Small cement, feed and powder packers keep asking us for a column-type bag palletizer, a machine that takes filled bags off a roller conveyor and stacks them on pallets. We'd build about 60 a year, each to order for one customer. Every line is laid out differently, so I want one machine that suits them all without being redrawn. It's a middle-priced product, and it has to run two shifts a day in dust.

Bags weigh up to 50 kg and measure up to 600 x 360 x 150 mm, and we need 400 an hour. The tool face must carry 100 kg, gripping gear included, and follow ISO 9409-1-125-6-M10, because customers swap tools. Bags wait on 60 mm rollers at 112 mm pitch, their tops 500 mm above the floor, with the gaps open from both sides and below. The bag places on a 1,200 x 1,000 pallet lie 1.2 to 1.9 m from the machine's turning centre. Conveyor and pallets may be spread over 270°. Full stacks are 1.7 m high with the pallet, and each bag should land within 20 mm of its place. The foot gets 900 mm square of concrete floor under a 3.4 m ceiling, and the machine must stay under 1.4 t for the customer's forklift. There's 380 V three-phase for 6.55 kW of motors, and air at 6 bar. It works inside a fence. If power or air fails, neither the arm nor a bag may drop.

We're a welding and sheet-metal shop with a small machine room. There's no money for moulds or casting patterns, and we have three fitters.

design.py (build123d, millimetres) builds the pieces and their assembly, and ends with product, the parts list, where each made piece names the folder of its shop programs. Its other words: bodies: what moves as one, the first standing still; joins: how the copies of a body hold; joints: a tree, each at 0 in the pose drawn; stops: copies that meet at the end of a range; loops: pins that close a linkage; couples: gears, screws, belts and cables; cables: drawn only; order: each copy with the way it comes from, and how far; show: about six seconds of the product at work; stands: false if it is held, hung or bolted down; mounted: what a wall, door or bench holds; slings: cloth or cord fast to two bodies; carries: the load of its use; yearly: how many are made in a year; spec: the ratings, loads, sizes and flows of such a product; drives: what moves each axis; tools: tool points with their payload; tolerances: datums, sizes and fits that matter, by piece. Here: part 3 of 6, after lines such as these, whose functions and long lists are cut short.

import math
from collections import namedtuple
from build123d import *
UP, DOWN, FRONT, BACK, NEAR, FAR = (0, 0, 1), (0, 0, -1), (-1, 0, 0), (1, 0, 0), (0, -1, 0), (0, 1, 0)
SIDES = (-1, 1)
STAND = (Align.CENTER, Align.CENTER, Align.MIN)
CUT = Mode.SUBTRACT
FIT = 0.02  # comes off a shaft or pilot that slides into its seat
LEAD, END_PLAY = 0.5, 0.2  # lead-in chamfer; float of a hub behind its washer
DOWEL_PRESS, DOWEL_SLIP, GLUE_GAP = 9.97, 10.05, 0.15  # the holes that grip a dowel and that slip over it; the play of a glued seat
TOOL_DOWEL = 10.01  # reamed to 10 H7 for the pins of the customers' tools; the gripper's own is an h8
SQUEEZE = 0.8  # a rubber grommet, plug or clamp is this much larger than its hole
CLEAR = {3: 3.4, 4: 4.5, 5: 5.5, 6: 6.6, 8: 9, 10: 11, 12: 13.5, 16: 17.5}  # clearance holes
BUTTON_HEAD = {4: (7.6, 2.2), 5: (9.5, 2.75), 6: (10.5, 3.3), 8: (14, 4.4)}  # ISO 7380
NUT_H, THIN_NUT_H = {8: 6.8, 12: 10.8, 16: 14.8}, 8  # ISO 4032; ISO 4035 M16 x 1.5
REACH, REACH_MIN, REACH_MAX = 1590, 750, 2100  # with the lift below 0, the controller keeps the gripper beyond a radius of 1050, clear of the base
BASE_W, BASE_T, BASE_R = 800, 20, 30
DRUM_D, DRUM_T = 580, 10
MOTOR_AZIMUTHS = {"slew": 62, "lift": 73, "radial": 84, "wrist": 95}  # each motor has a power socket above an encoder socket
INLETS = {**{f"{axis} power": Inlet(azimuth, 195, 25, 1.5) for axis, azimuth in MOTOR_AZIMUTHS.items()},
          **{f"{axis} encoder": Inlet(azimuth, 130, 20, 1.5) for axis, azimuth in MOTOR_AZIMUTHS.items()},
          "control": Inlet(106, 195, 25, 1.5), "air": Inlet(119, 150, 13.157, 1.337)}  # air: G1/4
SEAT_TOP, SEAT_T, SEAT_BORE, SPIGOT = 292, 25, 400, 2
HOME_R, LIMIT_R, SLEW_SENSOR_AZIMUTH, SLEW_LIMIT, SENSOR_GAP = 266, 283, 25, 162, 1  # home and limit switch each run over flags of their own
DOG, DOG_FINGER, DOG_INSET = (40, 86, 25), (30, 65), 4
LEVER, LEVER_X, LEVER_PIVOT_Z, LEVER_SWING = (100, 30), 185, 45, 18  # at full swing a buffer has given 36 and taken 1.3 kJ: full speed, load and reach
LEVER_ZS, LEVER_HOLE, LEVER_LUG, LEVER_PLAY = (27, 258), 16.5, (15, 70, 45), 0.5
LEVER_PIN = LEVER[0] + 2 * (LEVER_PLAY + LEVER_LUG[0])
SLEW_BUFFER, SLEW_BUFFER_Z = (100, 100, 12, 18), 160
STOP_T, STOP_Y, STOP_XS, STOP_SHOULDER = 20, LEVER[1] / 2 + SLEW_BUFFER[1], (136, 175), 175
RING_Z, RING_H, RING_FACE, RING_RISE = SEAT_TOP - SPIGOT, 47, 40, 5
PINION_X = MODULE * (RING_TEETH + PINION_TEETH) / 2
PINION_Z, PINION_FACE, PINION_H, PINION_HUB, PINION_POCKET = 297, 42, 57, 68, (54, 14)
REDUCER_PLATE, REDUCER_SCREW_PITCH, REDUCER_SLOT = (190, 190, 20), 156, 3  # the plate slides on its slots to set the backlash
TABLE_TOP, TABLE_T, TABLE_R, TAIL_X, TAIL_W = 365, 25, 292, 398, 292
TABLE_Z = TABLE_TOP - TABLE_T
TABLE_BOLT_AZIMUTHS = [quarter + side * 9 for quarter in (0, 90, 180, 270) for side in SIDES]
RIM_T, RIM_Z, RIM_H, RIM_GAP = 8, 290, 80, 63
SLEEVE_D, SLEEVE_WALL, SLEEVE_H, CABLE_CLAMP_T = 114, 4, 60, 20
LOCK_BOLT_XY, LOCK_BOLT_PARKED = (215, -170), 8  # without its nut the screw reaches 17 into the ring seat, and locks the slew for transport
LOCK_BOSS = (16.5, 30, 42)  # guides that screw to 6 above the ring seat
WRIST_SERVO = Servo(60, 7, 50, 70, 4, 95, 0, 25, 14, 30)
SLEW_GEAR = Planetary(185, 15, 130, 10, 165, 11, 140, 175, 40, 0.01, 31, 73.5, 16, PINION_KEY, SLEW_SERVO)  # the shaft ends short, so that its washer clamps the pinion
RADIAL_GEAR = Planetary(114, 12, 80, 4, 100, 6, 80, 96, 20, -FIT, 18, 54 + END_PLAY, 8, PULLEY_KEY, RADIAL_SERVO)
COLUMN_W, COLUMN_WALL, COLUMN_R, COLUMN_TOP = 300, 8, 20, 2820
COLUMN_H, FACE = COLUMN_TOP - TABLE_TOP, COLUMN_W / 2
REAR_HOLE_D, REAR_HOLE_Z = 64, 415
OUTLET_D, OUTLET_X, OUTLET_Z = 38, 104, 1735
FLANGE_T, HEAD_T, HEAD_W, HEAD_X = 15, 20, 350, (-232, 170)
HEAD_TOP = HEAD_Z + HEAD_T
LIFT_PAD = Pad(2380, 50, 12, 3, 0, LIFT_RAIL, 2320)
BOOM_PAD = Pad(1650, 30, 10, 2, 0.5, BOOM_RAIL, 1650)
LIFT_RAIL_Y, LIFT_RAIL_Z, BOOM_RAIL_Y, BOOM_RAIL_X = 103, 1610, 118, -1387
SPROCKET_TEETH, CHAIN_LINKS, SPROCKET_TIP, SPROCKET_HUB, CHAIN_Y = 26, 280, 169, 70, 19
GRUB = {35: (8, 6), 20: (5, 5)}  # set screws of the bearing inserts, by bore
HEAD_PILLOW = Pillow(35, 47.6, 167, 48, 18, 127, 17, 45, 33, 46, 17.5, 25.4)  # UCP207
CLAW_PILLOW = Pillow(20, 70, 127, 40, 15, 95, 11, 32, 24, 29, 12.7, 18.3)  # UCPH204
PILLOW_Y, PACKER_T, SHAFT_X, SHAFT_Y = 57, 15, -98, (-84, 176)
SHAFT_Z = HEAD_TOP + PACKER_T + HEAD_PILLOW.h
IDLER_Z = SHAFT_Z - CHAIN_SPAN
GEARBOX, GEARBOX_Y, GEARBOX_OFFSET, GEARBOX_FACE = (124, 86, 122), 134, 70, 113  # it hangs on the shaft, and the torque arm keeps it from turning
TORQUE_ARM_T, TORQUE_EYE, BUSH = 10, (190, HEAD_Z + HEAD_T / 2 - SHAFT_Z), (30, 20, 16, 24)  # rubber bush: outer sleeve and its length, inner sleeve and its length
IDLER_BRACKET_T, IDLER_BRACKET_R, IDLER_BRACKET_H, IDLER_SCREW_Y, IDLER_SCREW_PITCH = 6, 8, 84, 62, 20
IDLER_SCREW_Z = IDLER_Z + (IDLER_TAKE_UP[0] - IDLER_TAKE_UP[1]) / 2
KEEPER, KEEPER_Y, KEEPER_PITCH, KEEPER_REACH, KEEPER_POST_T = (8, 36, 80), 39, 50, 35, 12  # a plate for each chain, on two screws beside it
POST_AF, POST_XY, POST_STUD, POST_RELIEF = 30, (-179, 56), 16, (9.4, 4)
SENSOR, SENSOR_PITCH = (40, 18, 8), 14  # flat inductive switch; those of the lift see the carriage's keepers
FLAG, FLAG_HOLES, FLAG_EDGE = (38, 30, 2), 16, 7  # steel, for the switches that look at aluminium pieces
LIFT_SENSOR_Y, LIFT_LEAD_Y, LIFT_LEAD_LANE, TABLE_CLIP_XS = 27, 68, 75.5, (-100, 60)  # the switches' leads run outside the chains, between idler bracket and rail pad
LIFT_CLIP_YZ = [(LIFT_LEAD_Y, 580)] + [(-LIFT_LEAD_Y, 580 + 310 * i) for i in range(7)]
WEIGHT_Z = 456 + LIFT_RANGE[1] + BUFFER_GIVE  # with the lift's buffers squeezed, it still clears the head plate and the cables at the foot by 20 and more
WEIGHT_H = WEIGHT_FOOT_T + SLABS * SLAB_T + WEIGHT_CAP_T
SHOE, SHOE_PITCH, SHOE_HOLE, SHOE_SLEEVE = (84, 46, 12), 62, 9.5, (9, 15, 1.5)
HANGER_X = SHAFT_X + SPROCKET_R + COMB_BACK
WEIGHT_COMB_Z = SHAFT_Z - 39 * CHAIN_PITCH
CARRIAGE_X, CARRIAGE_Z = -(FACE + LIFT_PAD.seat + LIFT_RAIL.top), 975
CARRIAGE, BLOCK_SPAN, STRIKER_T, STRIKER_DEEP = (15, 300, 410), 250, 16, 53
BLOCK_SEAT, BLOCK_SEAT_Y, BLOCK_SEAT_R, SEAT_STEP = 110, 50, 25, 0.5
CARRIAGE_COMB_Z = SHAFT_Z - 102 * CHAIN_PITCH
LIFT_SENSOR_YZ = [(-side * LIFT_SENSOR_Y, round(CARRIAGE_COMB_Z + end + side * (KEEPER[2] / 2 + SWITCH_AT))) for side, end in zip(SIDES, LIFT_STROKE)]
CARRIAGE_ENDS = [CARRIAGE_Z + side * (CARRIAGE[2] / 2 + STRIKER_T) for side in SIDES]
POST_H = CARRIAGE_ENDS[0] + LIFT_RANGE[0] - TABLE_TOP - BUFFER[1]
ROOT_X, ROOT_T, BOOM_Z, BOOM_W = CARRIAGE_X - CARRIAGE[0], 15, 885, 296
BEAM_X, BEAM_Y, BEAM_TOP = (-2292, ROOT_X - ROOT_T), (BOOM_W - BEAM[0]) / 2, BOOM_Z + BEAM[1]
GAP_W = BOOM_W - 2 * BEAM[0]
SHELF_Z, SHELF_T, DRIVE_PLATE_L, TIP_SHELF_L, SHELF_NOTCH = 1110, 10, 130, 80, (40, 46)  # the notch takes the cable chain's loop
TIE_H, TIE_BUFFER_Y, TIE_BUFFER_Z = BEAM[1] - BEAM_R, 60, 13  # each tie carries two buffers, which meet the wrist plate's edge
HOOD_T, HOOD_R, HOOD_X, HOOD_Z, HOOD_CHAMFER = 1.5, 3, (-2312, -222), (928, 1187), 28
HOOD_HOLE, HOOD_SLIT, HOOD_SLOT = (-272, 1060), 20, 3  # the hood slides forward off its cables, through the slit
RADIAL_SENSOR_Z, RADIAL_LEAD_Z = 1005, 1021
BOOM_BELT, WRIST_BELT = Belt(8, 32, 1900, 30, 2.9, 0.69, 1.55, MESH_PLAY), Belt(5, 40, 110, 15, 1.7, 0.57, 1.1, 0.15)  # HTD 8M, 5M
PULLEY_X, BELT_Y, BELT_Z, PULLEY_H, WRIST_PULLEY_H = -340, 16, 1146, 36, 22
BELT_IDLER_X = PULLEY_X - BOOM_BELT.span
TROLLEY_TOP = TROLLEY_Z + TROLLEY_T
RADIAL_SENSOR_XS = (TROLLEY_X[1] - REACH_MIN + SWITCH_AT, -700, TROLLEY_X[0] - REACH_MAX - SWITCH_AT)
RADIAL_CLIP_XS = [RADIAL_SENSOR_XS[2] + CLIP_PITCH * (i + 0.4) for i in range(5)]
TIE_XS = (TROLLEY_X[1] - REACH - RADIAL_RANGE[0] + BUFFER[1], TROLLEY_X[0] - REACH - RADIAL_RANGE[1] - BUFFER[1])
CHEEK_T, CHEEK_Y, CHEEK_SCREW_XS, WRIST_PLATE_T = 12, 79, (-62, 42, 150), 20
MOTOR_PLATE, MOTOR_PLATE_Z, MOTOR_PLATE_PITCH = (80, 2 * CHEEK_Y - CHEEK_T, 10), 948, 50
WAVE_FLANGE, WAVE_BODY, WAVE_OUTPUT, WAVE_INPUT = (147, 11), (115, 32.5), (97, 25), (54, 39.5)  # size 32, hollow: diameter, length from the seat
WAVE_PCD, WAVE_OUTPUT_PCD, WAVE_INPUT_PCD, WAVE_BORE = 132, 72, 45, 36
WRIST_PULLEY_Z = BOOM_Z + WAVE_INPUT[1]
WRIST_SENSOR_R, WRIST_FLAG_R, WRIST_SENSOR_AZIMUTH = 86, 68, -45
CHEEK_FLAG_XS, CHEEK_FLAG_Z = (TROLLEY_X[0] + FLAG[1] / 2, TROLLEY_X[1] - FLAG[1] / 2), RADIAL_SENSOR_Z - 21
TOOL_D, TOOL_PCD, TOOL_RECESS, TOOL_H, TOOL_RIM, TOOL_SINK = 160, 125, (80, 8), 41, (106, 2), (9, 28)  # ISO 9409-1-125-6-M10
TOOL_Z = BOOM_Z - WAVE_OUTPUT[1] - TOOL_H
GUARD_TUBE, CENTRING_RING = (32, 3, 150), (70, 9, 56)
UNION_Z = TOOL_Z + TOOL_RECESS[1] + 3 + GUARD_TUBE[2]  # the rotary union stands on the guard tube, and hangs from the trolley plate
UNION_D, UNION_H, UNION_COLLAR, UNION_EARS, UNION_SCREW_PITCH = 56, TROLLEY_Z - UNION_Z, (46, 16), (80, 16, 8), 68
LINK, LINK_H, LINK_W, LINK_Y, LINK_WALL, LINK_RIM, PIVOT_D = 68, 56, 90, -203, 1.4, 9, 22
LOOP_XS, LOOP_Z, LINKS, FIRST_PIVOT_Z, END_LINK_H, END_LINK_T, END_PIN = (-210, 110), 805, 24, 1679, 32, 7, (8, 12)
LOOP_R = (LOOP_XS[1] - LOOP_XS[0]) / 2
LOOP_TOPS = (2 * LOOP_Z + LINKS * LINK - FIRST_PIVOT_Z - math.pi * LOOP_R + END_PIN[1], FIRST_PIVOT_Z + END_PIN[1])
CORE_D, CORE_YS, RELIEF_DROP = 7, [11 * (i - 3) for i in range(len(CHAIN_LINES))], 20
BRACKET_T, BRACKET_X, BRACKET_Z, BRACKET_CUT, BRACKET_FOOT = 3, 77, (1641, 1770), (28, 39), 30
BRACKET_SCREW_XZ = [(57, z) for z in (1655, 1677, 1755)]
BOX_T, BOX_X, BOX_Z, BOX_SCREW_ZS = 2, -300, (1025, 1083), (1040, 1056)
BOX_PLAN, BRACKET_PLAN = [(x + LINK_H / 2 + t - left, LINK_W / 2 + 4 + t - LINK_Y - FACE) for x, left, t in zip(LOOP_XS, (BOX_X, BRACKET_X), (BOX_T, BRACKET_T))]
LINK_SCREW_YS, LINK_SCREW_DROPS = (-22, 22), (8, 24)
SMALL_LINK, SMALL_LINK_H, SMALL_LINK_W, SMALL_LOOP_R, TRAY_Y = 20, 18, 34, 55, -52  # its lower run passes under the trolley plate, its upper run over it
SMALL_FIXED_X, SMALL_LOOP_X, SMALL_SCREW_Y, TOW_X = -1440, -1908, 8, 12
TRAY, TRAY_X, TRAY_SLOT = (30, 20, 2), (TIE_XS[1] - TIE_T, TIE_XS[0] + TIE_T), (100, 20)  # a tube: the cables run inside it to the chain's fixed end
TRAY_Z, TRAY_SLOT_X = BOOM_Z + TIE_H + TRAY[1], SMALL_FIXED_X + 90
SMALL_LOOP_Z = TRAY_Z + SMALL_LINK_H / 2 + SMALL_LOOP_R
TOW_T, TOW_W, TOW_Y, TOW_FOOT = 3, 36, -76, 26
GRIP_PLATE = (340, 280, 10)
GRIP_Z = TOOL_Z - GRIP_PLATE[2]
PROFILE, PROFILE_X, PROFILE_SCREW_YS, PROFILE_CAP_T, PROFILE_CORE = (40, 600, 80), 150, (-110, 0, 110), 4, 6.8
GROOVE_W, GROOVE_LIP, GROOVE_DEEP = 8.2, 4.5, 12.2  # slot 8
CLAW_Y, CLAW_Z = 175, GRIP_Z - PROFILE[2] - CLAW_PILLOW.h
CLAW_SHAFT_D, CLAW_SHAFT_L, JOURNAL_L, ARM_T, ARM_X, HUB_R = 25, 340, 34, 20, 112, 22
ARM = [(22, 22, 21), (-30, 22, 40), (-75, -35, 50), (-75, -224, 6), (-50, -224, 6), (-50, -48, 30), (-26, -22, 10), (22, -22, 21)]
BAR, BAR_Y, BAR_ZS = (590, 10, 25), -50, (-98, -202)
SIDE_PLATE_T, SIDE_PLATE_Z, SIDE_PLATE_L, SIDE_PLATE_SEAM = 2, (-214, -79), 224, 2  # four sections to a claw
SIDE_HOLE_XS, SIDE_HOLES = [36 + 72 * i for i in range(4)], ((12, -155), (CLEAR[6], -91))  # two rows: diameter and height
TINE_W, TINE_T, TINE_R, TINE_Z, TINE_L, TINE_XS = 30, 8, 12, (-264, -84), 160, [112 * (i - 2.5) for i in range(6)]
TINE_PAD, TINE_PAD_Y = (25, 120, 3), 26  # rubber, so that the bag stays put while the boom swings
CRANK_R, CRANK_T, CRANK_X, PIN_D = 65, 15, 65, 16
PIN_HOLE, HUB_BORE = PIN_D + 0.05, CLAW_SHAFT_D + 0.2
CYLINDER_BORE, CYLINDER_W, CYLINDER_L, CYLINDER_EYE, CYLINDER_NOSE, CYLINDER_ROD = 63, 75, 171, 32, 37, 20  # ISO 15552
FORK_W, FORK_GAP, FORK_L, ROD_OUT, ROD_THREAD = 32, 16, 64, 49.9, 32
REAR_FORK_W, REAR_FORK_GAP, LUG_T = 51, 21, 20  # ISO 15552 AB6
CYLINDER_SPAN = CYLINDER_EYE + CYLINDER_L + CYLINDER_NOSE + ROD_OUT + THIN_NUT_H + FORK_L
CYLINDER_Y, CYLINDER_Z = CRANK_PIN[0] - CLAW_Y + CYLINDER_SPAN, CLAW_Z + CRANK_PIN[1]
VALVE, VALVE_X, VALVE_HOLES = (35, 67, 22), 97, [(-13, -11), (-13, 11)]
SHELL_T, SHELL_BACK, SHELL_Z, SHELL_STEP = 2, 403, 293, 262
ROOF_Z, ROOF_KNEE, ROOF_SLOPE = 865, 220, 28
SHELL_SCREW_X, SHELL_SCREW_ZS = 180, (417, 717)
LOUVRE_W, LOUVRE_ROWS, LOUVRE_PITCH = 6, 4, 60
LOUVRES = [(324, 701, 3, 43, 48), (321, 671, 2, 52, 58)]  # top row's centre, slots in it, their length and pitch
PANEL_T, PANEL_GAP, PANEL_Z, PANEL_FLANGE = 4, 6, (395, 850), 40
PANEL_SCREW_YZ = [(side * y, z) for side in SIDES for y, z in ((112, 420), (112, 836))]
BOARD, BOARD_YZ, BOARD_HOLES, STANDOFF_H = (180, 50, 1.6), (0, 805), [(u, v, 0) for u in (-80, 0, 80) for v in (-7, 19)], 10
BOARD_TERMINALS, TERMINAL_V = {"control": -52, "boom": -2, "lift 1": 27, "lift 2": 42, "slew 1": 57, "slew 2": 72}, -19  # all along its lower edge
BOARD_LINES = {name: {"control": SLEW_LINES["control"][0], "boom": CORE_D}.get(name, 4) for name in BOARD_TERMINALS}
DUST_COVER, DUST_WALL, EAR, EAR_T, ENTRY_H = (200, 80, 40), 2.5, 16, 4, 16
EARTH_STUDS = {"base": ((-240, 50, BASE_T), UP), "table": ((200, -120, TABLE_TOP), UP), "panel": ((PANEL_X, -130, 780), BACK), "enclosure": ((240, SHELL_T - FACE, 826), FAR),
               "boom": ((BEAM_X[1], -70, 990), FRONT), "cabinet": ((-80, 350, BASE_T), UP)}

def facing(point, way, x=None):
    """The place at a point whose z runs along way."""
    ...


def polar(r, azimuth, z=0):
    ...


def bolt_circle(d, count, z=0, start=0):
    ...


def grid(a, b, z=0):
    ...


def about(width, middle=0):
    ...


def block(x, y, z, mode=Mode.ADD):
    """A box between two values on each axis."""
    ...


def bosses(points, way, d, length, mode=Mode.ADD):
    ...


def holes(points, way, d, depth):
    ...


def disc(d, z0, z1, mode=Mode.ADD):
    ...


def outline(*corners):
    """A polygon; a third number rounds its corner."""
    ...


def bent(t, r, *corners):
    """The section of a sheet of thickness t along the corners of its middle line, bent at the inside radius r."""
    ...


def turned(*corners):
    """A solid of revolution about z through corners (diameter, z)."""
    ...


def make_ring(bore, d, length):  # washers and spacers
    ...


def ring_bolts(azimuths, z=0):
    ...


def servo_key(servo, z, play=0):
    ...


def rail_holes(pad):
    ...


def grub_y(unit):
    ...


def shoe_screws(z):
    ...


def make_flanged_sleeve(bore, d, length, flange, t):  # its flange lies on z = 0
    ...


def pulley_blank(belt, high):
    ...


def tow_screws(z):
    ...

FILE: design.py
def make_wave_housing():  # the flange seats on z = 0 from below, the output looks down
    with BuildPart() as housing:
        disc(WAVE_BODY[0] - FIT, 4 - WAVE_OUTPUT[1], WAVE_BODY[1])
        chamfer(housing.edges().filter_by(GeomType.CIRCLE), 1)
        disc(WAVE_FLANGE[0], -WAVE_FLANGE[1], 0)
        disc(WAVE_OUTPUT[0] + 0.05, -WAVE_OUTPUT[1], 0, CUT)
        disc(WAVE_OUTPUT[0] + 8.05, -14.05, -5.95, CUT)
        disc(WAVE_INPUT[0] + 0.05, 0, WAVE_BODY[1], CUT)
        disc(WAVE_INPUT[0] + 26.1, 0, 12.1, CUT)
        holes(bolt_circle(WAVE_PCD, 12), DOWN, CLEAR[5], WAVE_FLANGE[1])
    return housing.part


def make_wave_output():
    with BuildPart() as output:
        disc(WAVE_OUTPUT[0], -WAVE_OUTPUT[1], -0.05)
        disc(WAVE_OUTPUT[0] + 8, -14, -6)
        disc(44.05, -WAVE_OUTPUT[1], 0, CUT)
        holes(bolt_circle(WAVE_OUTPUT_PCD, 12, -WAVE_OUTPUT[1]), UP, 5, 7.5)
    return output.part


def make_wave_input():
    with BuildPart() as generator:
        disc(44, 1 - WAVE_OUTPUT[1], 0.05)
        disc(WAVE_INPUT[0], 0.05, WAVE_INPUT[1])
        disc(WAVE_INPUT[0] + 26, 0.05, 12.05)
        disc(WAVE_BORE, -WAVE_OUTPUT[1], WAVE_INPUT[1], CUT)
        holes(bolt_circle(WAVE_INPUT_PCD, 6, WAVE_INPUT[1]), DOWN, 4, 4.5)
    return generator.part


def make_wave_pulley():
    half = WRIST_PULLEY_H / 2
    with BuildPart() as pulley:
        add(pulley_blank(WRIST_BELT, WRIST_PULLEY_H))
        disc(WAVE_INPUT[0] + 8, -half - 3, -half)
        disc(WAVE_INPUT[0] + FIT, -half - 3, -half, CUT)
        disc(WAVE_BORE, -half, half, CUT)
        holes(bolt_circle(WAVE_INPUT_PCD, 6, half), DOWN, CLEAR[4], WRIST_PULLEY_H)
        disc(53, half - 1, half, CUT)
    return pulley.part


def make_motor_pulley():
    with BuildPart() as pulley:
        add(pulley_blank(WRIST_BELT, WRIST_PULLEY_H))
        disc(WRIST_SERVO.shaft, -WRIST_PULLEY_H, WRIST_PULLEY_H, CUT)
        servo_key(WRIST_SERVO, about(WRIST_PULLEY_H), 0.2)
        holes([(0, 0, 0)], FRONT, 5, 40)
    return pulley.part


def make_tool_flange():  # ISO 9409-1-125-6-M10 on z = 0
    (recess, deep), (rim, high), tube = TOOL_RECESS, TOOL_RIM, GUARD_TUBE[0] + GLUE_GAP
    with BuildPart() as flange:
        add(turned((recess, deep), (recess, LEAD), (recess + 2 * LEAD, 0), (TOOL_D - 2, 0), (TOOL_D, 1), (TOOL_D, TOOL_H), (rim, TOOL_H), (rim, TOOL_H + high),
                   (WAVE_OUTPUT[0] + FIT, TOOL_H + high), (WAVE_OUTPUT[0] + FIT, TOOL_H), (tube, TOOL_H), (tube, deep)))
        holes(bolt_circle(WAVE_OUTPUT_PCD, 12), UP, *TOOL_SINK)
        holes(bolt_circle(WAVE_OUTPUT_PCD, 12), UP, CLEAR[5], TOOL_H)
        holes(bolt_circle(TOOL_PCD, 6, 0, 30), UP, 10, 26)
        holes([(TOOL_PCD / 2, 0, 0)], UP, TOOL_DOWEL, 16)
        with Locations(Rot(0, 0, WRIST_SENSOR_AZIMUTH)):
            holes([(WRIST_FLAG_R, y, TOOL_H) for y in about(FLAG_HOLES)], DOWN, 4, 13)
    return flange.part


def make_guard_tube():  # keeps hose and cable off the spinning input shaft
    d, wall, length = GUARD_TUBE
    return make_ring(d - 2 * wall, d, length)


def make_union_rotor():  # its collar grips the guard tube, which ends on z = 0
    (collar, deep), core = UNION_COLLAR, UNION_D / 2
    with BuildPart() as rotor:
        disc(collar, -deep, 12)
        disc(core, 12, UNION_H - 20)
        disc(core + 8, 40, 50)
        disc(GUARD_TUBE[0] + 0.05, -deep, 0, CUT)
        disc(core - 6, 0, 20, CUT)
        holes([(0, 0, -deep / 2)], FRONT, 5, collar)
    return rotor.part


def make_union_stator():
    (long, wide, t), core = UNION_EARS, UNION_D / 2
    with BuildPart() as stator:
        disc(UNION_D, 13, UNION_H)
        block(about(long), about(wide), (UNION_H - t, UNION_H))
        disc(core + 0.05, 13, UNION_H - 19.9, CUT)
        disc(core + 8.05, 39.95, 50.05, CUT)
        holes([(x, 0, UNION_H) for x in about(UNION_SCREW_PITCH)], DOWN, 4, t)
    return stator.part


def make_tube_sleeve():
    bore = GUARD_TUBE[0] - 2 * GUARD_TUBE[1]
    return make_flanged_sleeve(bore - 5, bore + SQUEEZE, 10, GUARD_TUBE[0], 2)


def make_centring_ring():
    (low, deep, bore), high = CENTRING_RING, TOOL_RECESS[1] - 0.5
    d, low = TOOL_RECESS[0] - 2 * FIT, low - 2 * FIT
    return turned((bore, -deep), (low - 2 * LEAD, -deep), (low, LEAD - deep), (low, 0), (d, 0), (d, high - LEAD), (d - 2 * LEAD, high), (bore, high))


# Cable chains

def on_hanging_loop(length):
    """Place and heading (x, z, degrees) of the outer cable chain, so far from its first pivot."""
    straight = FIRST_PIVOT_Z - LOOP_Z
    turn = min(max(length - straight, 0) / LOOP_R, math.pi)
    rise = max(straight - length, length - straight - math.pi * LOOP_R, 0)
    return LOOP_R * math.cos(turn), rise - LOOP_R * math.sin(turn), -math.degrees(turn)


PIVOTS = [on_hanging_loop(LINK * i) for i in range(LINKS + 1)]


def loop_band(r, high, tops):
    """A U about the origin, open toward +y, with legs to the heights tops."""
    outer, inner = r + high / 2, r - high / 2
    with BuildSketch() as band:
        with BuildLine():
            for radius in (outer, inner):
                ThreePointArc((-radius, 0), (0, -radius), (radius, 0))
            for side, top in zip(SIDES, tops):
                Polyline((side * outer, 0), (side * outer, top), (side * inner, top), (side * inner, 0))
        make_face()
    return band.sketch


def link_screws(side):
    return [(LOOP_XS[side > 0] + LINK_H / 2, LINK_Y + y, LOOP_TOPS[side > 0] - drop) for y in LINK_SCREW_YS for drop in LINK_SCREW_DROPS]


def make_cable_chain():  # its links are drawn as one thin-walled run
    tops, half, wall = [top - LOOP_Z for top in LOOP_TOPS], LINK_W / 2, LINK_WALL
    with BuildPart() as chain:
        with BuildSketch(Plane.XZ):
            add(loop_band(LOOP_R, LINK_H, tops))
        extrude(amount=half, both=True)
        with BuildSketch(Plane.XZ):
            add(loop_band(LOOP_R, LINK_H - 2 * wall, tops))
        extrude(amount=half - wall, both=True, mode=CUT)
        with Locations(*[Location((x, 0, z), (0, -turn, 0)) for x, z, turn in PIVOTS]):  # open between the cross bars, notched at each joint
            Box(LINK_H + 12, LINK_W - 2 * LINK_RIM, 40, mode=CUT)
            with Locations(*[(side * LINK_H / 2, 0, 0) for side in SIDES]):
                Box(5, LINK_W, 5, rotation=(0, 45, 0), mode=CUT)
        for side, top in zip(SIDES, tops):  # room for the end links
            block(about(LINK_H + 2, side * LOOP_R), about(LINK_W - 2 * wall), (top - END_LINK_H, top), CUT)
            holes([(side * LOOP_R, -half, top - END_PIN[1])], FAR, END_PIN[0], LINK_W)
    return chain.part


def make_end_link():  # its top lies on z = 0
    half, (pin, drop) = LINK_W / 2 - LINK_WALL, END_PIN
    with BuildPart() as link:
        block((-pin, LINK_H / 2), about(2 * half), (-END_LINK_H, 0))
        block((-pin, LINK_H / 2 - END_LINK_T), about(2 * half - 8), (-END_LINK_H, 0), CUT)
        block((-pin, LINK_H / 2 - END_LINK_T - 2), about(2 * half), (-END_LINK_H, -RELIEF_DROP))  # strain relief
        holes([(0, y, -END_LINK_H) for y in CORE_YS], UP, CORE_D, END_LINK_H - RELIEF_DROP)
        holes([(0, -half, -drop)], FAR, pin, LINK_W)
        holes([(LINK_H / 2, y, -z) for y in LINK_SCREW_YS for z in LINK_SCREW_DROPS], FRONT, 6, END_LINK_T)
    return link.part


def make_chain_pivots():
    with BuildPart() as pivots:
        for side in SIDES:
            bosses([(x, side * LINK_W / 2, z) for x, z, _ in PIVOTS], (0, side, 0), PIVOT_D, 1.2)
            bosses([(x, side * LINK_W / 2, z) for x, z, _ in (PIVOTS[0], PIVOTS[-1])], (0, -side, 0), END_PIN[0], 5)
    return pivots.part


def make_chain_bracket():
    t, (bottom, top), (cut_x, cut_z), (wide, deep) = BRACKET_T, BRACKET_Z, BRACKET_CUT, BRACKET_PLAN
    with BuildPart() as bracket:
        with BuildSketch():
            add(bent(t, t, (-BRACKET_FOOT, -t / 2), (t / 2, -t / 2), (t / 2, t / 2 - deep), (wide, t / 2 - deep)))
        extrude(amount=top - bottom)
        with BuildSketch(Plane.XZ.offset(deep - 2 * t)):
            Polygon((-1, 0), (2 * t + cut_x, 0), (2 * t, cut_z), (-1, cut_z), align=None)
        extrude(amount=2 * t, mode=CUT)
        with BuildSketch(Plane.YZ):
            Polygon((-2 * t, 0), (2 * t - deep, cut_z), (2 * t - deep, 0), align=None)
        extrude(amount=t, mode=CUT)
        holes([(x - BRACKET_X, 0, z - bottom) for x, z in BRACKET_SCREW_XZ], NEAR, CLEAR[6], t)
    return bracket.part


def make_bracket_lid():  # the bracket's top and its far wall, which carries the chain
    t, (bottom, top), (wide, deep) = BRACKET_T, BRACKET_Z, BRACKET_PLAN
    with BuildPart() as lid:
        with BuildSketch(Plane.XZ.offset(t)):
            add(bent(t, t, (t, -t / 2), (wide - t / 2, -t / 2), (wide - t / 2, bottom - top)))
        extrude(amount=deep - 2 * t)
        fillet(lid.edges().filter_by(Axis.Z).group_by(Axis.X)[0], t)
        holes([(x - BRACKET_X, y + FACE, z - top) for x, y, z in link_screws(1)], BACK, CLEAR[6], t)
    return lid.part


def make_cable_box():
    t, (bottom, top), (wide, deep) = BOX_T, BOX_Z, BOX_PLAN
    screws = [(CARRIAGE_X - CARRIAGE[0] / 2 - BOX_X, 0, z - bottom) for z in BOX_SCREW_ZS]
    with BuildPart() as box:
        with BuildSketch():
            add(bent(t, t, (t / 2, 0), (t / 2, t / 2 - deep), (wide - t / 2, t / 2 - deep), (wide - t / 2, -t / 2), (ROOT_X - BOX_X - 2, -t / 2)))
        extrude(amount=top - bottom)
        holes(screws, NEAR, CLEAR[5], t)
        holes([(x, t - deep, z) for x, _, z in screws], NEAR, 8, t)  # for the key
        holes([(x - BOX_X, y + FACE, z - bottom) for x, y, z in link_screws(-1)], BACK, CLEAR[6], t)
    return box.part


def make_box_lid():
    t, (wide, deep) = BOX_T, BOX_PLAN
    with BuildPart() as lid:
        with BuildSketch():
            with Locations((wide / 2, -deep / 2)):
                RectangleRounded(wide - 2 * t, deep - 2 * t, t)
        extrude(amount=-t)
    return lid.part


def make_boom_cable_chain():  # its links are drawn as one thin-walled run
    r, high, half, wall = SMALL_LOOP_R, SMALL_LINK_H, SMALL_LINK_W / 2, LINK_WALL
    fixed, moving = SMALL_FIXED_X - SMALL_LOOP_X, TOW_X - TOW_W / 2 - REACH - SMALL_LOOP_X
    lying = Plane((0, 0, 0), x_dir=UP, z_dir=FAR)
    with BuildPart() as chain:
        with BuildSketch(lying):
            add(loop_band(r, high, (fixed, moving)))
        extrude(amount=half, both=True)
        with BuildSketch(lying):
            add(loop_band(r, high - 2 * wall, (fixed, moving)))
        extrude(amount=half - wall, both=True, mode=CUT)
        with Locations(*[(x, 0, side * r) for side, end in ((-1, fixed), (1, moving)) for x in range(10, int(end) - 22, SMALL_LINK)]):
            Box(10, 2 * (half - wall), high, mode=CUT)
        holes([(moving - 6, -half, r)], FAR, 5, SMALL_LINK_W)
        floor = [(fixed - 12, side * SMALL_SCREW_Y, -r - high / 2) for side in SIDES]
        bosses(floor, UP, 8, 5.5)
        holes(floor, UP, 4, 5.5)
    return chain.part


def make_towed_link():
    half, wall = SMALL_LINK_W / 2, LINK_WALL
    wing, out = [(x - TOW_X, wall - half, 0) for x, _, _ in tow_screws(0)], TRAY_Y - TOW_Y
    with BuildPart() as link:
        Box(TOW_W, SMALL_LINK_W, SMALL_LINK_H)
        Box(TOW_W, SMALL_LINK_W - 2 * wall, SMALL_LINK_H - 2 * wall, mode=CUT)
        for side in SIDES:  # tongues that the first link swings on
            block((-TOW_W / 2 - 12, 0), (side * (half - wall), side * (half - 2 * wall)), about(SMALL_LINK_H - 2 * wall))
            bosses([(-TOW_W / 2 - 6, side * (half - wall), 0)], (0, side, 0), 5, wall)
        bosses(wing, NEAR, 8, out - half + wall)
        holes([(x, y + wall, z) for x, y, z in wing], NEAR, 4, out)
    return link.part


def make_tray():  # its top lies on z = 0, and its slot on x = 0
    w, h, wall = TRAY
    with BuildPart() as tray:
        with BuildSketch(Plane((TRAY_X[0] - TRAY_SLOT_X, 0, -h / 2), x_dir=FAR, z_dir=BACK)):
            RectangleRounded(w, h, 1.5 * wall)
            RectangleRounded(w - 2 * wall, h - 2 * wall, wall / 2, mode=CUT)
        extrude(amount=TRAY_X[1] - TRAY_X[0])
        with BuildSketch():
            SlotOverall(*TRAY_SLOT)
        extrude(amount=-wall, mode=CUT)
        holes([(SMALL_FIXED_X - 12 - TRAY_SLOT_X, side * SMALL_SCREW_Y, 0) for side in SIDES], DOWN, CLEAR[4], h)
    return tray.part


def make_tray_sleeve():  # its rim lies on z = 0
    w, h, wall = TRAY
    bore = (w - 2 * wall, h - 2 * wall)
    with BuildPart() as sleeve:
        with BuildSketch():
            RectangleRounded(*[size + SQUEEZE / 2 for size in bore], wall / 2)
        extrude(amount=-10)
        with BuildSketch():
            RectangleRounded(w, h, 1.5 * wall)
        extrude(amount=3)
        with BuildSketch():
            RectangleRounded(*[size - 1.4 for size in bore], wall / 2)
        extrude(amount=10, both=True, mode=CUT)
    return sleeve.part


def make_tray_grommet():  # its rim lies on z = 0
    with BuildPart() as grommet:
        for over, depth in ((SQUEEZE, -TRAY[2]), (5, 1.5)):
            with BuildSketch():
                SlotOverall(*[size + over for size in TRAY_SLOT])
            extrude(amount=depth)
        with BuildSketch():
            SlotOverall(*[size - 3 for size in TRAY_SLOT])
        extrude(amount=TRAY[2], both=True, mode=CUT)
    return grommet.part


def make_tow_arm():
    t, eye = TOW_T, SMALL_LOOP_Z + SMALL_LOOP_R - TROLLEY_TOP
    with BuildPart() as arm:
        with BuildSketch(Plane.YZ):
            add(bent(t, t, (-TOW_FOOT, t / 2), (-t / 2, t / 2), (-t / 2, eye + 7)))
        extrude(amount=TOW_W / 2, both=True)
        holes([(x - TOW_X, y - TOW_Y, 0) for x, y, _ in tow_screws(0)], UP, CLEAR[5], t)
        holes([(x - TOW_X, 0, eye) for x, _, _ in tow_screws(0)], NEAR, CLEAR[4], t)
    return arm.part


# Gripper

def make_gripper_plate():
    with BuildPart() as plate:
        with BuildSketch():
            RectangleRounded(*GRIP_PLATE[:2], 15)
            Circle(CENTRING_RING[0] / 2, mode=CUT)
        extrude(amount=GRIP_PLATE[2])
        holes(bolt_circle(TOOL_PCD, 6, 0, 30), UP, CLEAR[10], GRIP_PLATE[2])
        holes([(TOOL_PCD / 2, 0, 0)], UP, DOWEL_PRESS - FIT, GRIP_PLATE[2])
        holes([(side * PROFILE_X, y, 0) for side in SIDES for y in PROFILE_SCREW_YS], UP, CLEAR[8], GRIP_PLATE[2])
        holes([(side * (VALVE_X + x), y, 0) for side in SIDES for x, y in VALVE_HOLES], UP, 4, GRIP_PLATE[2])
    return plate.part


def make_cylinder_lug():
    top, edge = GRIP_Z - CYLINDER_Z, GRIP_PLATE[1] / 2 - 5 - CYLINDER_Y
    with BuildPart() as lug:
        with BuildSketch(Plane.YZ):
            add(outline((-PIN_D, -PIN_D, 15), (PIN_D, -PIN_D, 15), (PIN_D, 45, 20), (edge, top), (edge - 44, top), (-PIN_D, 42, 20)))
            Circle(PIN_HOLE / 2, mode=CUT)
        extrude(amount=LUG_T / 2, both=True)
    return lug.part


def make_profile():  # 40 x 80, slot 8; it lies along y
    w, length, h = PROFILE
    half = [(0, GROOVE_W / 2), (-GROOVE_LIP, GROOVE_W / 2), (-GROOVE_LIP, 10), (-7, 10), (-GROOVE_DEEP, 4.8)]
    groove = outline(*half, *[(x, -y) for x, y in reversed(half)])
    with BuildPart() as profile:
        with BuildSketch(Plane.XZ):
            RectangleRounded(w, h, 3)
            with Locations(*[Location((side * w / 2, z * w / 2), 90 - side * 90) for side in SIDES for z in SIDES], *[Location((0, side * h / 2), side * 90) for side in SIDES]):
                add(groove, mode=CUT)
            with GridLocations(0, w, 1, 2):
                Circle(PROFILE_CORE / 2, mode=CUT)
            RectangleRounded(w - 10, 14, 3, mode=CUT)
        extrude(amount=length / 2, both=True)
    return profile.part


def make_profile_cap():
    with BuildPart() as cap:
        with BuildSketch():
            RectangleRounded(PROFILE[2], PROFILE[0], 3)
        extrude(amount=PROFILE_CAP_T)
        bosses([(side * PROFILE[0] / 2, 0, 0) for side in SIDES], DOWN, PROFILE_CORE + 0.04, 10)
    return cap.part


def make_slot_nut():  # its shoulders bear on z = 0
    half = [(3.9, 1.2), (3.9, 0), (6.7, 0), (6.7, -4), (4.4, -6.4)]
    with BuildPart() as nut:
        with BuildSketch(Plane.YZ):
            Polygon(*half, *[(-y, z) for y, z in reversed(half)], align=None)
        extrude(amount=11, both=True)
        disc(8, -7, 2, CUT)
    return nut.part


def make_claw_shaft():
    d, end = CLAW_PILLOW.bore - FIT, CLAW_SHAFT_L / 2
    half = [(CLAW_SHAFT_D, end - JOURNAL_L), (d, end - JOURNAL_L), (d, end - LEAD), (d - 2 * LEAD, end), (0, end)]
    return turned(*half, *[(across, -z) for across, z in reversed(half)])


def make_claw_arm():
    with BuildPart() as arm:
        with BuildSketch(Plane.YZ):
            add(outline(*ARM))
            Circle(HUB_BORE / 2, mode=CUT)
        extrude(amount=ARM_T / 2, both=True)
    return arm.part


def make_crank():
    with BuildPart() as crank:
        with BuildSketch(Plane.YZ):
            add(outline((-HUB_R, -HUB_R, 20), (HUB_R, -HUB_R, 20), (PIN_D - 1, CRANK_R + PIN_D, 14), (1 - PIN_D, CRANK_R + PIN_D, 14)))
            Circle(HUB_BORE / 2, mode=CUT)
            with Locations((0, CRANK_R)):
                Circle(PIN_HOLE / 2, mode=CUT)
        extrude(amount=CRANK_T / 2, both=True)
    return crank.part


def make_claw_bar():
    with BuildPart() as bar:
        block(about(BAR[0]), (0, BAR[1]), about(BAR[2]))
        holes([(x, 0, 0) for x in TINE_XS], FAR, CLEAR[8], BAR[1])
    return bar.part


def side_section(x0, x1):
    """A section of a claw's side, between these places along it."""
    with BuildPart() as plate:
        with BuildSketch(Plane.XZ):
            with Locations(((x0 + x1) / 2, sum(SIDE_PLATE_Z) / 2)):
                RectangleRounded(x1 - x0, SIDE_PLATE_Z[1] - SIDE_PLATE_Z[0], 4)
        extrude(amount=-SIDE_PLATE_T)
        holes([(x, 0, z) for x in TINE_XS if x0 < x < x1 for z in BAR_ZS], FAR, CLEAR[8], SIDE_PLATE_T)
        for d, z in SIDE_HOLES:
            holes([(x, 0, z) for x in SIDE_HOLE_XS if x0 < x < x1], FAR, d, SIDE_PLATE_T)
    return plate.part


def make_side_plate():
    return side_section(SIDE_PLATE_SEAM / 2, SIDE_PLATE_L - SIDE_PLATE_SEAM / 2)


def make_end_plate():
    return side_section(SIDE_PLATE_L + SIDE_PLATE_SEAM / 2, BAR[0] / 2)


def make_tine():
    t, (low, top) = TINE_T, TINE_Z
    with BuildPart() as tine:
        with BuildSketch(Plane.YZ):
            add(bent(t, TINE_R, (t / 2, top), (t / 2, low + t / 2), (TINE_L, low + t / 2)))
        extrude(amount=TINE_W / 2, both=True)
        fillet(tine.edges().filter_by(Axis.Z).group_by(Axis.Y)[-1], 12)
        holes([(0, 0, z) for z in BAR_ZS], FAR, 8, t)
    return tine.part


def make_tine_pad():
    with BuildPart() as pad:
        with BuildSketch():
            RectangleRounded(*TINE_PAD[:2], 4)
        extrude(amount=TINE_PAD[2])
    return pad.part


def fork(wide, gap, y0, y1, slot):
    """A fork along y round a pin on the x axis."""
    block(about(wide), (y0, y1), about(2 * PIN_D))
    block(about(gap), slot, about(2 * PIN_D), CUT)
    holes([(-wide, 0, 0)], BACK, PIN_HOLE, 2 * wide)


def make_cylinder_body():  # it swings about the origin, the rod points to -y; ports and reed switches on top
    rear, front = -CYLINDER_EYE, -CYLINDER_EYE - CYLINDER_L
    with BuildPart() as body:
        fork(REAR_FORK_W, REAR_FORK_GAP, rear, PIN_D, (rear + 11, PIN_D))
        with BuildSketch(Plane.XZ.offset(-rear), Plane.XZ.offset(-front - 33)):
            RectangleRounded(CYLINDER_W, CYLINDER_W, 6)
        extrude(amount=33)
        with BuildSketch(Plane.XZ.offset(-rear)):
            RectangleRounded(CYLINDER_W - 4, CYLINDER_W - 4, 10)
        extrude(amount=CYLINDER_L)
        bosses([(0, front, 0)], NEAR, 45, 27)
        bosses([(0, y, CYLINDER_W / 2) for y in (rear - 16, front + 16)], UP, 16, 10)
        for y in (rear - 50, front + 50):
            block(about(6, -12), about(24, y), (CYLINDER_W / 2 - 2, CYLINDER_W / 2 + 3))
        holes([(0, rear - 43, 0)], NEAR, CYLINDER_BORE, 70.2)
        holes([(0, rear - 43, 0)], NEAR, CYLINDER_ROD + 0.05, CYLINDER_L)
    return body.part


def make_cylinder_rod():
    piston, shoulder = -CYLINDER_EYE - 43.1 - ROD_OUT, FORK_L + THIN_NUT_H - CYLINDER_SPAN
    with BuildPart() as rod:
        bosses([(0, piston, 0)], NEAR, CYLINDER_BORE - 0.05, 20)
        bosses([(0, piston, 0)], NEAR, CYLINDER_ROD, piston - shoulder)
        bosses([(0, shoulder, 0)], NEAR, 16, ROD_THREAD)
    return rod.part


def make_rod_fork():  # ISO 8140, M16 x 1.5
    with BuildPart() as head:
        fork(FORK_W, FORK_GAP, -19, FORK_L, (-19, FORK_L / 2))
        holes([(0, FORK_L, 0)], NEAR, 16, FORK_L / 2)
    return head.part


def make_fork_pin(wide):
    end = -wide - 0.2
    return turned((0, 3), (PIN_D + 6, 3), (PIN_D + 6, 0), (PIN_D, 0), (PIN_D, end), (12, end), (12, end - 1.35), (PIN_D, end - 1.35), (PIN_D, end - 4), (PIN_D - 1, end - 4.5), (0, end - 4.5))


def make_e_clip():
    with BuildPart() as clip:
        add(make_ring(12, 23, 1.3))
        block((0, 12), about(10.5), (0, 1.3), CUT)
    return clip.part


def make_valve():  # it hangs under z = 0; supply toward -x, elbow outlets below, plugs at both ends
    wide, long, high = VALVE
    with BuildPart() as valve:
        block(about(wide), about(long), (-high, 0))
        for side in SIDES:
            block(about(wide - 8), (side * long / 2, side * (long / 2 + 16)), (1 - high, -1))
            block(about(wide - 5), (side * (long / 2 + 16), side * (long / 2 + 46)), (-high, 0))
            bosses([(0, side * (long / 2 + 46), -high / 2)], (0, side, 0), 14, 5)
            bosses([(6, side * 11, -high)], DOWN, 15, 13)
        bosses([(-wide / 2, 0, -high / 2)], FRONT, 15, 13)
        holes([(x, y, 0) for x, y in VALVE_HOLES], DOWN, CLEAR[4], high)
    return valve.part


# Enclosure and controls, from the column's rear face at the enclosure's lower edge

def roof_z(x, under=0):
    slope = math.radians(ROOF_SLOPE)
    return min(ROOF_Z - under, ROOF_Z - (x - ROOF_KNEE) * math.tan(slope) - under / math.cos(slope))


def roof_knee(under):
    return ROOF_KNEE - under * math.tan(math.radians(ROOF_SLOPE / 2)) - FACE, ROOF_Z - under - SHELL_Z

def make_enclosure():
    t, deep, y = SHELL_T, SHELL_BACK - FACE, FACE - SHELL_T / 2
    eaves = roof_z(SHELL_BACK, t) - SHELL_Z
    with BuildPart() as shell:
        with BuildSketch():
            add(bent(t, t, (0, -y), (deep - t / 2, -y), (deep - t / 2, y), (0, y)))
        extrude(amount=ROOF_Z - SHELL_Z)
        with BuildSketch(Plane.XZ):
            add(outline((0, TABLE_TOP + 1 - SHELL_Z), (SHELL_STEP - FACE, TABLE_TOP + 1 - SHELL_Z, 3), (SHELL_STEP - FACE, 0), (deep, 0), (deep, eaves), (deep - 2 * t, eaves),
                        (deep - 4 * t, roof_z(SHELL_BACK - 4 * t, t) - SHELL_Z), (*roof_knee(t), t), (0, ROOF_Z - t - SHELL_Z)))
            for x, z, count, length, pitch in LOUVRES:
                with Locations(*[Location((x - FACE, z - SHELL_Z - LOUVRE_PITCH * row), -ROOF_SLOPE) for row in range(LOUVRE_ROWS)]):
                    with GridLocations(pitch, 0, count, 1):
                        SlotOverall(length, LOUVRE_W, mode=CUT)
        extrude(amount=FACE, both=True, mode=Mode.INTERSECT)
        holes([(SHELL_SCREW_X - FACE, -FACE, z - SHELL_Z) for z in SHELL_SCREW_ZS], FAR, CLEAR[4], COLUMN_W)
    return shell.part


def make_roof():
    t, run = SHELL_T, SHELL_BACK - SHELL_T / 2 * math.tan(math.radians(ROOF_SLOPE / 2))
    with BuildPart() as roof:
        with BuildSketch(Plane.XZ):
            add(bent(t, t, (0, ROOF_Z - t / 2 - SHELL_Z), roof_knee(t / 2), (run - FACE, roof_z(run, t / 2) - SHELL_Z)))
        extrude(amount=FACE, both=True)
    return roof.part


def make_pinion_guard():  # closes the enclosure under the pinion
    half, back = FACE - SHELL_T, SHELL_BACK - SHELL_T - FACE
    with BuildPart() as guard:
        with BuildSketch():
            add(outline((SHELL_STEP - FACE, -half), (back, -half, SHELL_T), (back, half, SHELL_T), (SHELL_STEP - FACE, half)))
            with Locations((-FACE, 0)):
                Circle(TABLE_R + 2, mode=CUT)
        extrude(amount=SHELL_T)
    return guard.part


def dust_cover_screws(x):
    return [(x, y, BOARD_YZ[1]) for y in about(DUST_COVER[0] + EAR, BOARD_YZ[0])]


def board_screws(x):
    return [(x, BOARD_YZ[0] + y, BOARD_YZ[1] + z) for y, z, _ in BOARD_HOLES]


def make_panel():
    t, y, (bottom, top) = PANEL_T, FACE - SHELL_T - PANEL_T / 2, PANEL_Z
    with BuildPart() as panel:
        with BuildSketch():
            add(bent(t, t, (PANEL_FLANGE, -y), (t / 2, -y), (t / 2, y), (PANEL_FLANGE, y)))
        extrude(amount=top - bottom)
        with BuildSketch(Plane.YZ):  # clears the cable hole in the column
            RectangleRounded(REAR_HOLE_D + 16, 2 * (REAR_HOLE_Z + REAR_HOLE_D / 2 - bottom), 10)
        extrude(amount=t, mode=CUT)
        holes([(0, y, z - bottom) for y, z in PANEL_SCREW_YZ], BACK, CLEAR[6], t)
        holes([(0, y, z - bottom) for _, y, z in dust_cover_screws(0)], BACK, 4, t)
        holes([(x, y, z - bottom) for x, y, z in board_screws(0)], BACK, 3, t)
        holes([(SHELL_SCREW_X - FACE - PANEL_GAP, -FACE, z - bottom) for z in SHELL_SCREW_ZS], FAR, 4, COLUMN_W)
    return panel.part


def make_dust_cover():  # its rim seals on z = 0; the cables come in through membranes in its lower wall
    (wide, high, deep), wall = DUST_COVER, DUST_WALL
    with BuildPart() as cover:
        with BuildSketch():
            RectangleRounded(wide, high, 6)
        extrude(amount=deep)
        block(about(wide + 2 * EAR), about(EAR), (0, EAR_T))
        with BuildSketch():
            RectangleRounded(wide - 2 * wall, high - 2 * wall, 6 - wall)
        extrude(amount=deep - wall, mode=CUT)
        holes([(x, 0, 0) for x in about(wide + EAR)], UP, CLEAR[4], EAR_T)
        for name, u in BOARD_TERMINALS.items():
            holes([(u, -high / 2, ENTRY_H)], FAR, BOARD_LINES[name], wall)
    return cover.part


def make_interface_board():
    with BuildPart() as board:
        Box(*BOARD, align=STAND)
        holes(BOARD_HOLES, UP, 3.2, BOARD[2])
    return board.part


def make_standoff():
    with BuildPart() as standoff:
        with BuildSketch():
            RegularPolygon(2.75, 6, major_radius=False)
        extrude(amount=STANDOFF_H)
        disc(3, -6, 0)
        disc(3, STANDOFF_H - 6, STANDOFF_H, CUT)
    return standoff.part


# Where the copies stand

def stood(points, way=UP, x=None):
    return [facing(point, way, x) for point in points]


def within(frames, places):
    return [frame * place for frame in frames for place in places]


def spun(*azimuths):
    return [Rot(0, 0, azimuth) for azimuth in azimuths]


def mirrored(frames, y):
    """A near and a far place in each frame; the near one is turned over."""
    return within(frames, [Location((0, side * y, 0), (90 - side * 90, 0, 0)) for side in SIDES])


def keyed(frame, key, shaft, z):
    return frame * Pos(shaft / 2 - key.seat, 0, z)


def inlets(*names):
    return [facing(polar(DRUM_D / 2, azimuth, z), polar(1, azimuth), UP) for azimuth, z, _, _ in map(INLETS.get, names)]


def servo_screws(servo, frame):
    return within([frame], stood(bolt_circle(servo.circle, 4, -servo.flange, 45), DOWN))


def grub_screws(unit, frames):
    return within(frames, [facing(((FIT - unit.bore) / 2 - GRUB[unit.bore][1], grub_y(unit), 0), FRONT)])


def rail_screws(pad, rails):
    return within(rails, stood([(x, 0, pad.rail.h - pad.rail.sink) for x in rail_holes(pad)]))


RING_UNDER, LEVER_AT = RING_Z + RING_RISE, Pos(LEVER_X, 0, LEVER_PIVOT_Z)
REDUCER_PLATE_TOP = TABLE_TOP + REDUCER_PLATE[2]
SLEW_GEAR_AT = facing((PINION_X, 0, REDUCER_PLATE_TOP), DOWN, BACK)
SLEW_ROTOR_AT = SLEW_GEAR_AT * Pos(0, 0, -SLEW_GEAR.length)
SLEW_MOTOR_AT = SLEW_ROTOR_AT * Rot(0, 0, 90)
PINION_WASHER_Z = PINION_Z + PINION_POCKET[1]
SLEW_SENSOR_Z, WRIST_SENSOR_Z = SEAT_TOP + BUTTON_HEAD[6][1] + SENSOR_GAP, TOOL_Z + TOOL_H + FLAG[2] + SENSOR_GAP
SHAFT_AT, IDLER_AT = facing((SHAFT_X, 0, SHAFT_Z), FAR, BACK), facing((SHAFT_X, 0, IDLER_Z), FAR, BACK)
SPROCKETS_AT = [facing((SHAFT_X, side * CHAIN_Y, SHAFT_Z), (0, -side, 0), BACK) for side in SIDES]
IDLERS_AT = [IDLER_AT * Pos(0, 0, side * CHAIN_Y) for side in SIDES]
LIFT_MOTOR_AT = facing((SHAFT_X + GEARBOX_FACE, GEARBOX_Y, SHAFT_Z + GEARBOX_OFFSET), FRONT, UP)
TORQUE_ARM_AT, TORQUE_BUSH_AT = Pos(SHAFT_X, GEARBOX_Y + GEARBOX[1] / 2, SHAFT_Z), facing((SHAFT_X + TORQUE_EYE[0], HEAD_W / 2, SHAFT_Z + TORQUE_EYE[1]), FAR)
HEAD_PILLOWS_AT = [Location((SHAFT_X, side * PILLOW_Y, SHAFT_Z), 90 - side * 90) for side in SIDES]
HEAD_BOLTS = [(SHAFT_X + x, y, z) for x, y, z in grid(HEAD_PILLOW.bolts, 2 * PILLOW_Y, HEAD_TOP + PACKER_T + HEAD_PILLOW.foot)]
IDLER_BOLTS = [(-FACE - IDLER_BRACKET_T, y, IDLER_SCREW_Z + z) for y, z, _ in grid(2 * IDLER_SCREW_Y, IDLER_SCREW_PITCH)]
LIFT_PADS_AT = [facing((-FACE, side * LIFT_RAIL_Y, LIFT_RAIL_Z), FRONT, (0, 0, side)) for side in SIDES]
LIFT_RAILS_AT = within(LIFT_PADS_AT, [Pos(0, 0, LIFT_PAD.seat)])
POSTS_AT = stood([(POST_XY[0], side * POST_XY[1], z) for z in (TABLE_TOP, CARRIAGE_ENDS[1]) for side in SIDES], UP, FAR)
CLAMPS_AT = [Pos(CARRIAGE_X + SEAT_STEP, 0, CARRIAGE_COMB_Z), Location((HANGER_X, 0, WEIGHT_COMB_Z), 180)]
KEEPERS_AT = within(mirrored(CLAMPS_AT, KEEPER_Y), [Pos(KEEPER_REACH, 0, 0)])
SHOE_SEATS = stood(shoe_screws(WEIGHT_Z - SHOE[2]), DOWN) + stood(shoe_screws(WEIGHT_Z + WEIGHT_H + SHOE[2]))
FLAT_SENSORS_AT = stood([(-FACE, y, z) for y, z in LIFT_SENSOR_YZ], FRONT, UP) + stood([(x, GAP_W / 2, RADIAL_SENSOR_Z) for x in RADIAL_SENSOR_XS], NEAR, BACK)
CLIPS_AT = [*[facing((x, side * LIFT_LEAD_Y, TABLE_TOP), UP, (-side, 0, 0)) for side in SIDES for x in TABLE_CLIP_XS], *[facing((-FACE, y, z), FRONT, (0, 0, -y)) for y, z in LIFT_CLIP_YZ],
            *stood([(x, GAP_W / 2, RADIAL_LEAD_Z) for x in RADIAL_CLIP_XS], NEAR, FRONT)]
SENSOR_SEATS = [Pos(side * SENSOR_PITCH / 2, 0, SENSOR[2] - 4.5) for side in SIDES]
BOOM_PADS_AT = [Location((BOOM_RAIL_X, side * BOOM_RAIL_Y, BEAM_TOP), 90 - side * 90) for side in SIDES]
BOOM_RAILS_AT = within(BOOM_PADS_AT, [Pos(0, 0, BOOM_PAD.seat)])
TIES_AT = [Pos(TIE_XS[0], 0, BOOM_Z), Location((TIE_XS[1], 0, BOOM_Z), 180)]
RADIAL_GEAR_AT = facing((PULLEY_X, BELT_Y, SHELF_Z), UP, NEAR)
RADIAL_MOTOR_AT = RADIAL_GEAR_AT * Pos(0, 0, -RADIAL_GEAR.length)
PULLEY_TOPS = [(x, BELT_Y, BELT_Z + PULLEY_H / 2 + END_PLAY) for x in (PULLEY_X, BELT_IDLER_X)]
WRIST = Pos(-REACH, 0, 0)
WAVE_AT, GUARD_AT, UNION_AT = [WRIST * Pos(0, 0, z) for z in (BOOM_Z, UNION_Z - GUARD_TUBE[2], UNION_Z)]
WRIST_BELT_Z = WRIST_PULLEY_Z + WRIST_PULLEY_H / 2
WRIST_MOTOR_AT = WRIST * facing((WRIST_BELT.span, 0, MOTOR_PLATE_Z + MOTOR_PLATE[2]), DOWN, FRONT)
WRIST_SENSOR = polar(WRIST_SENSOR_R, WRIST_SENSOR_AZIMUTH)
FLAGS_AT = within([WRIST], stood([(x, CHEEK_Y + CHEEK_T / 2, CHEEK_FLAG_Z) for x in CHEEK_FLAG_XS], FAR, UP) + [Rot(0, 0, WRIST_SENSOR_AZIMUTH) * Pos(WRIST_FLAG_R, 0, TOOL_Z + TOOL_H)])
HALVES = within([WRIST], spun(0, 180))  # the far half of the gripper is the near one turned round
CLAWS_AT = within(HALVES, [Pos(0, -CLAW_Y, CLAW_Z)])
SIDE_SECTIONS_AT = within(CLAWS_AT, [Pos(0, BAR_Y + BAR[1], 0), Location((0, BAR_Y + BAR[1] + SIDE_PLATE_T, 0), 180)])
CLAW_PILLOWS_AT = within(CLAWS_AT, [facing((side * PROFILE_X, 0, 0), DOWN, (0, side, 0)) for side in SIDES])
CLAW_BOLTS = [facing((side * CLAW_PILLOW.bolts / 2, 0, CLAW_PILLOW.foot - CLAW_PILLOW.h), UP, BACK) for side in SIDES]
PROFILE_BOLTS = within([WRIST], stood([(side * PROFILE_X, y, TOOL_Z) for side in SIDES for y in PROFILE_SCREW_YS], UP, FAR))
CYLINDERS_AT = within(HALVES, [Pos(CRANK_X, CYLINDER_Y, CYLINDER_Z)])
FORKS_AT = within(CYLINDERS_AT, [Pos(0, -CYLINDER_SPAN, 0)])
PINS_AT = {wide: within(places, [facing((-wide / 2, 0, 0), FRONT, UP)]) for wide, places in ((REAR_FORK_W, CYLINDERS_AT), (FORK_W, FORKS_AT), (LEVER_PIN, [LEVER_AT]))}
VALVES_AT = within(HALVES, [Pos(VALVE_X, 0, GRIP_Z)])
CHAIN_AT, SHELL_AT = Pos(sum(LOOP_XS) / 2, LINK_Y, LOOP_Z), Pos(FACE, 0, SHELL_Z)

AT = {
    "Base plate": [Pos(0, 0, 0)],
    "Drum": [Pos(0, 0, BASE_T)],
    "Ring seat": [Pos(0, 0, SEAT_TOP - SEAT_T)],
    "Gusset": within(spun(45, 135, 225, 315), [Pos(DRUM_D / 2, 0, BASE_T)]),
    "Stop block": [Pos(0, side * (STOP_Y + STOP_T / 2), BASE_T) for side in SIDES],
    "Slew buffer": [facing((LEVER_X, side * STOP_Y, SLEW_BUFFER_Z), (0, -side, 0)) for side in SIDES],
    "Stop lever": [LEVER_AT],
    "Lever lug": [LEVER_AT * Pos(side * (LEVER_PIN - LEVER_LUG[0]) / 2, 0, 0) for side in SIDES],
    "Lever pin": PINS_AT[LEVER_PIN],
    "Buffer": within(POSTS_AT, [Pos(0, 0, POST_H)]) + within(TIES_AT, stood([(0, side * TIE_BUFFER_Y, TIE_BUFFER_Z) for side in SIDES], FRONT)),
    "Hatch": [Pos(0, 0, 0)],
    "Earth stud": [facing(*stud) for stud in EARTH_STUDS.values()],
    "Power socket": inlets(*[f"{axis} power" for axis in MOTOR_AZIMUTHS]),
    "Encoder socket": inlets(*[f"{axis} encoder" for axis in MOTOR_AZIMUTHS]),
    "Control socket": inlets("control"),
    "Air unit": inlets("air"),
    "Slewing ring outer": [Pos(0, 0, RING_Z)],
    "Slewing ring inner": [Pos(0, 0, RING_Z)],
    "Stop dog": [Pos(ring_bolts(TABLE_BOLT_AZIMUTHS)[4][0] + DOG_INSET, 0, RING_UNDER)],
    "Nut M16": stood(ring_bolts(TABLE_BOLT_AZIMUTHS[:4] + TABLE_BOLT_AZIMUTHS[6:], RING_UNDER), DOWN, BACK) + [Pos(*LOCK_BOLT_XY, TABLE_TOP)],
    "Lock boss": [Pos(*LOCK_BOLT_XY, TABLE_Z - LOCK_BOSS[2])],
    "Reducer plate": [Pos(PINION_X, 0, TABLE_TOP)],
    "Foot block": within(spun(0, 90, 180, 270), [Pos(0, 0, TABLE_TOP)]),
    "Table": [Pos(0, 0, TABLE_Z)],
    "Rim": [Pos(0, 0, RIM_Z)],
    "Cable sleeve": [Pos(0, 0, TABLE_Z - SLEEVE_H)],
    "Cable clamp": [Pos(0, 0, TABLE_Z - SLEEVE_H)],
    "Large grommet": stood([(FACE, 0, REAR_HOLE_Z)], BACK),
    "Small grommet": stood([(OUTLET_X, -FACE, OUTLET_Z), (HOOD_HOLE[0], -BOOM_W / 2 - HOOD_T, HOOD_HOLE[1])], NEAR) + [WRIST * Pos(0, 0, TROLLEY_TOP)],
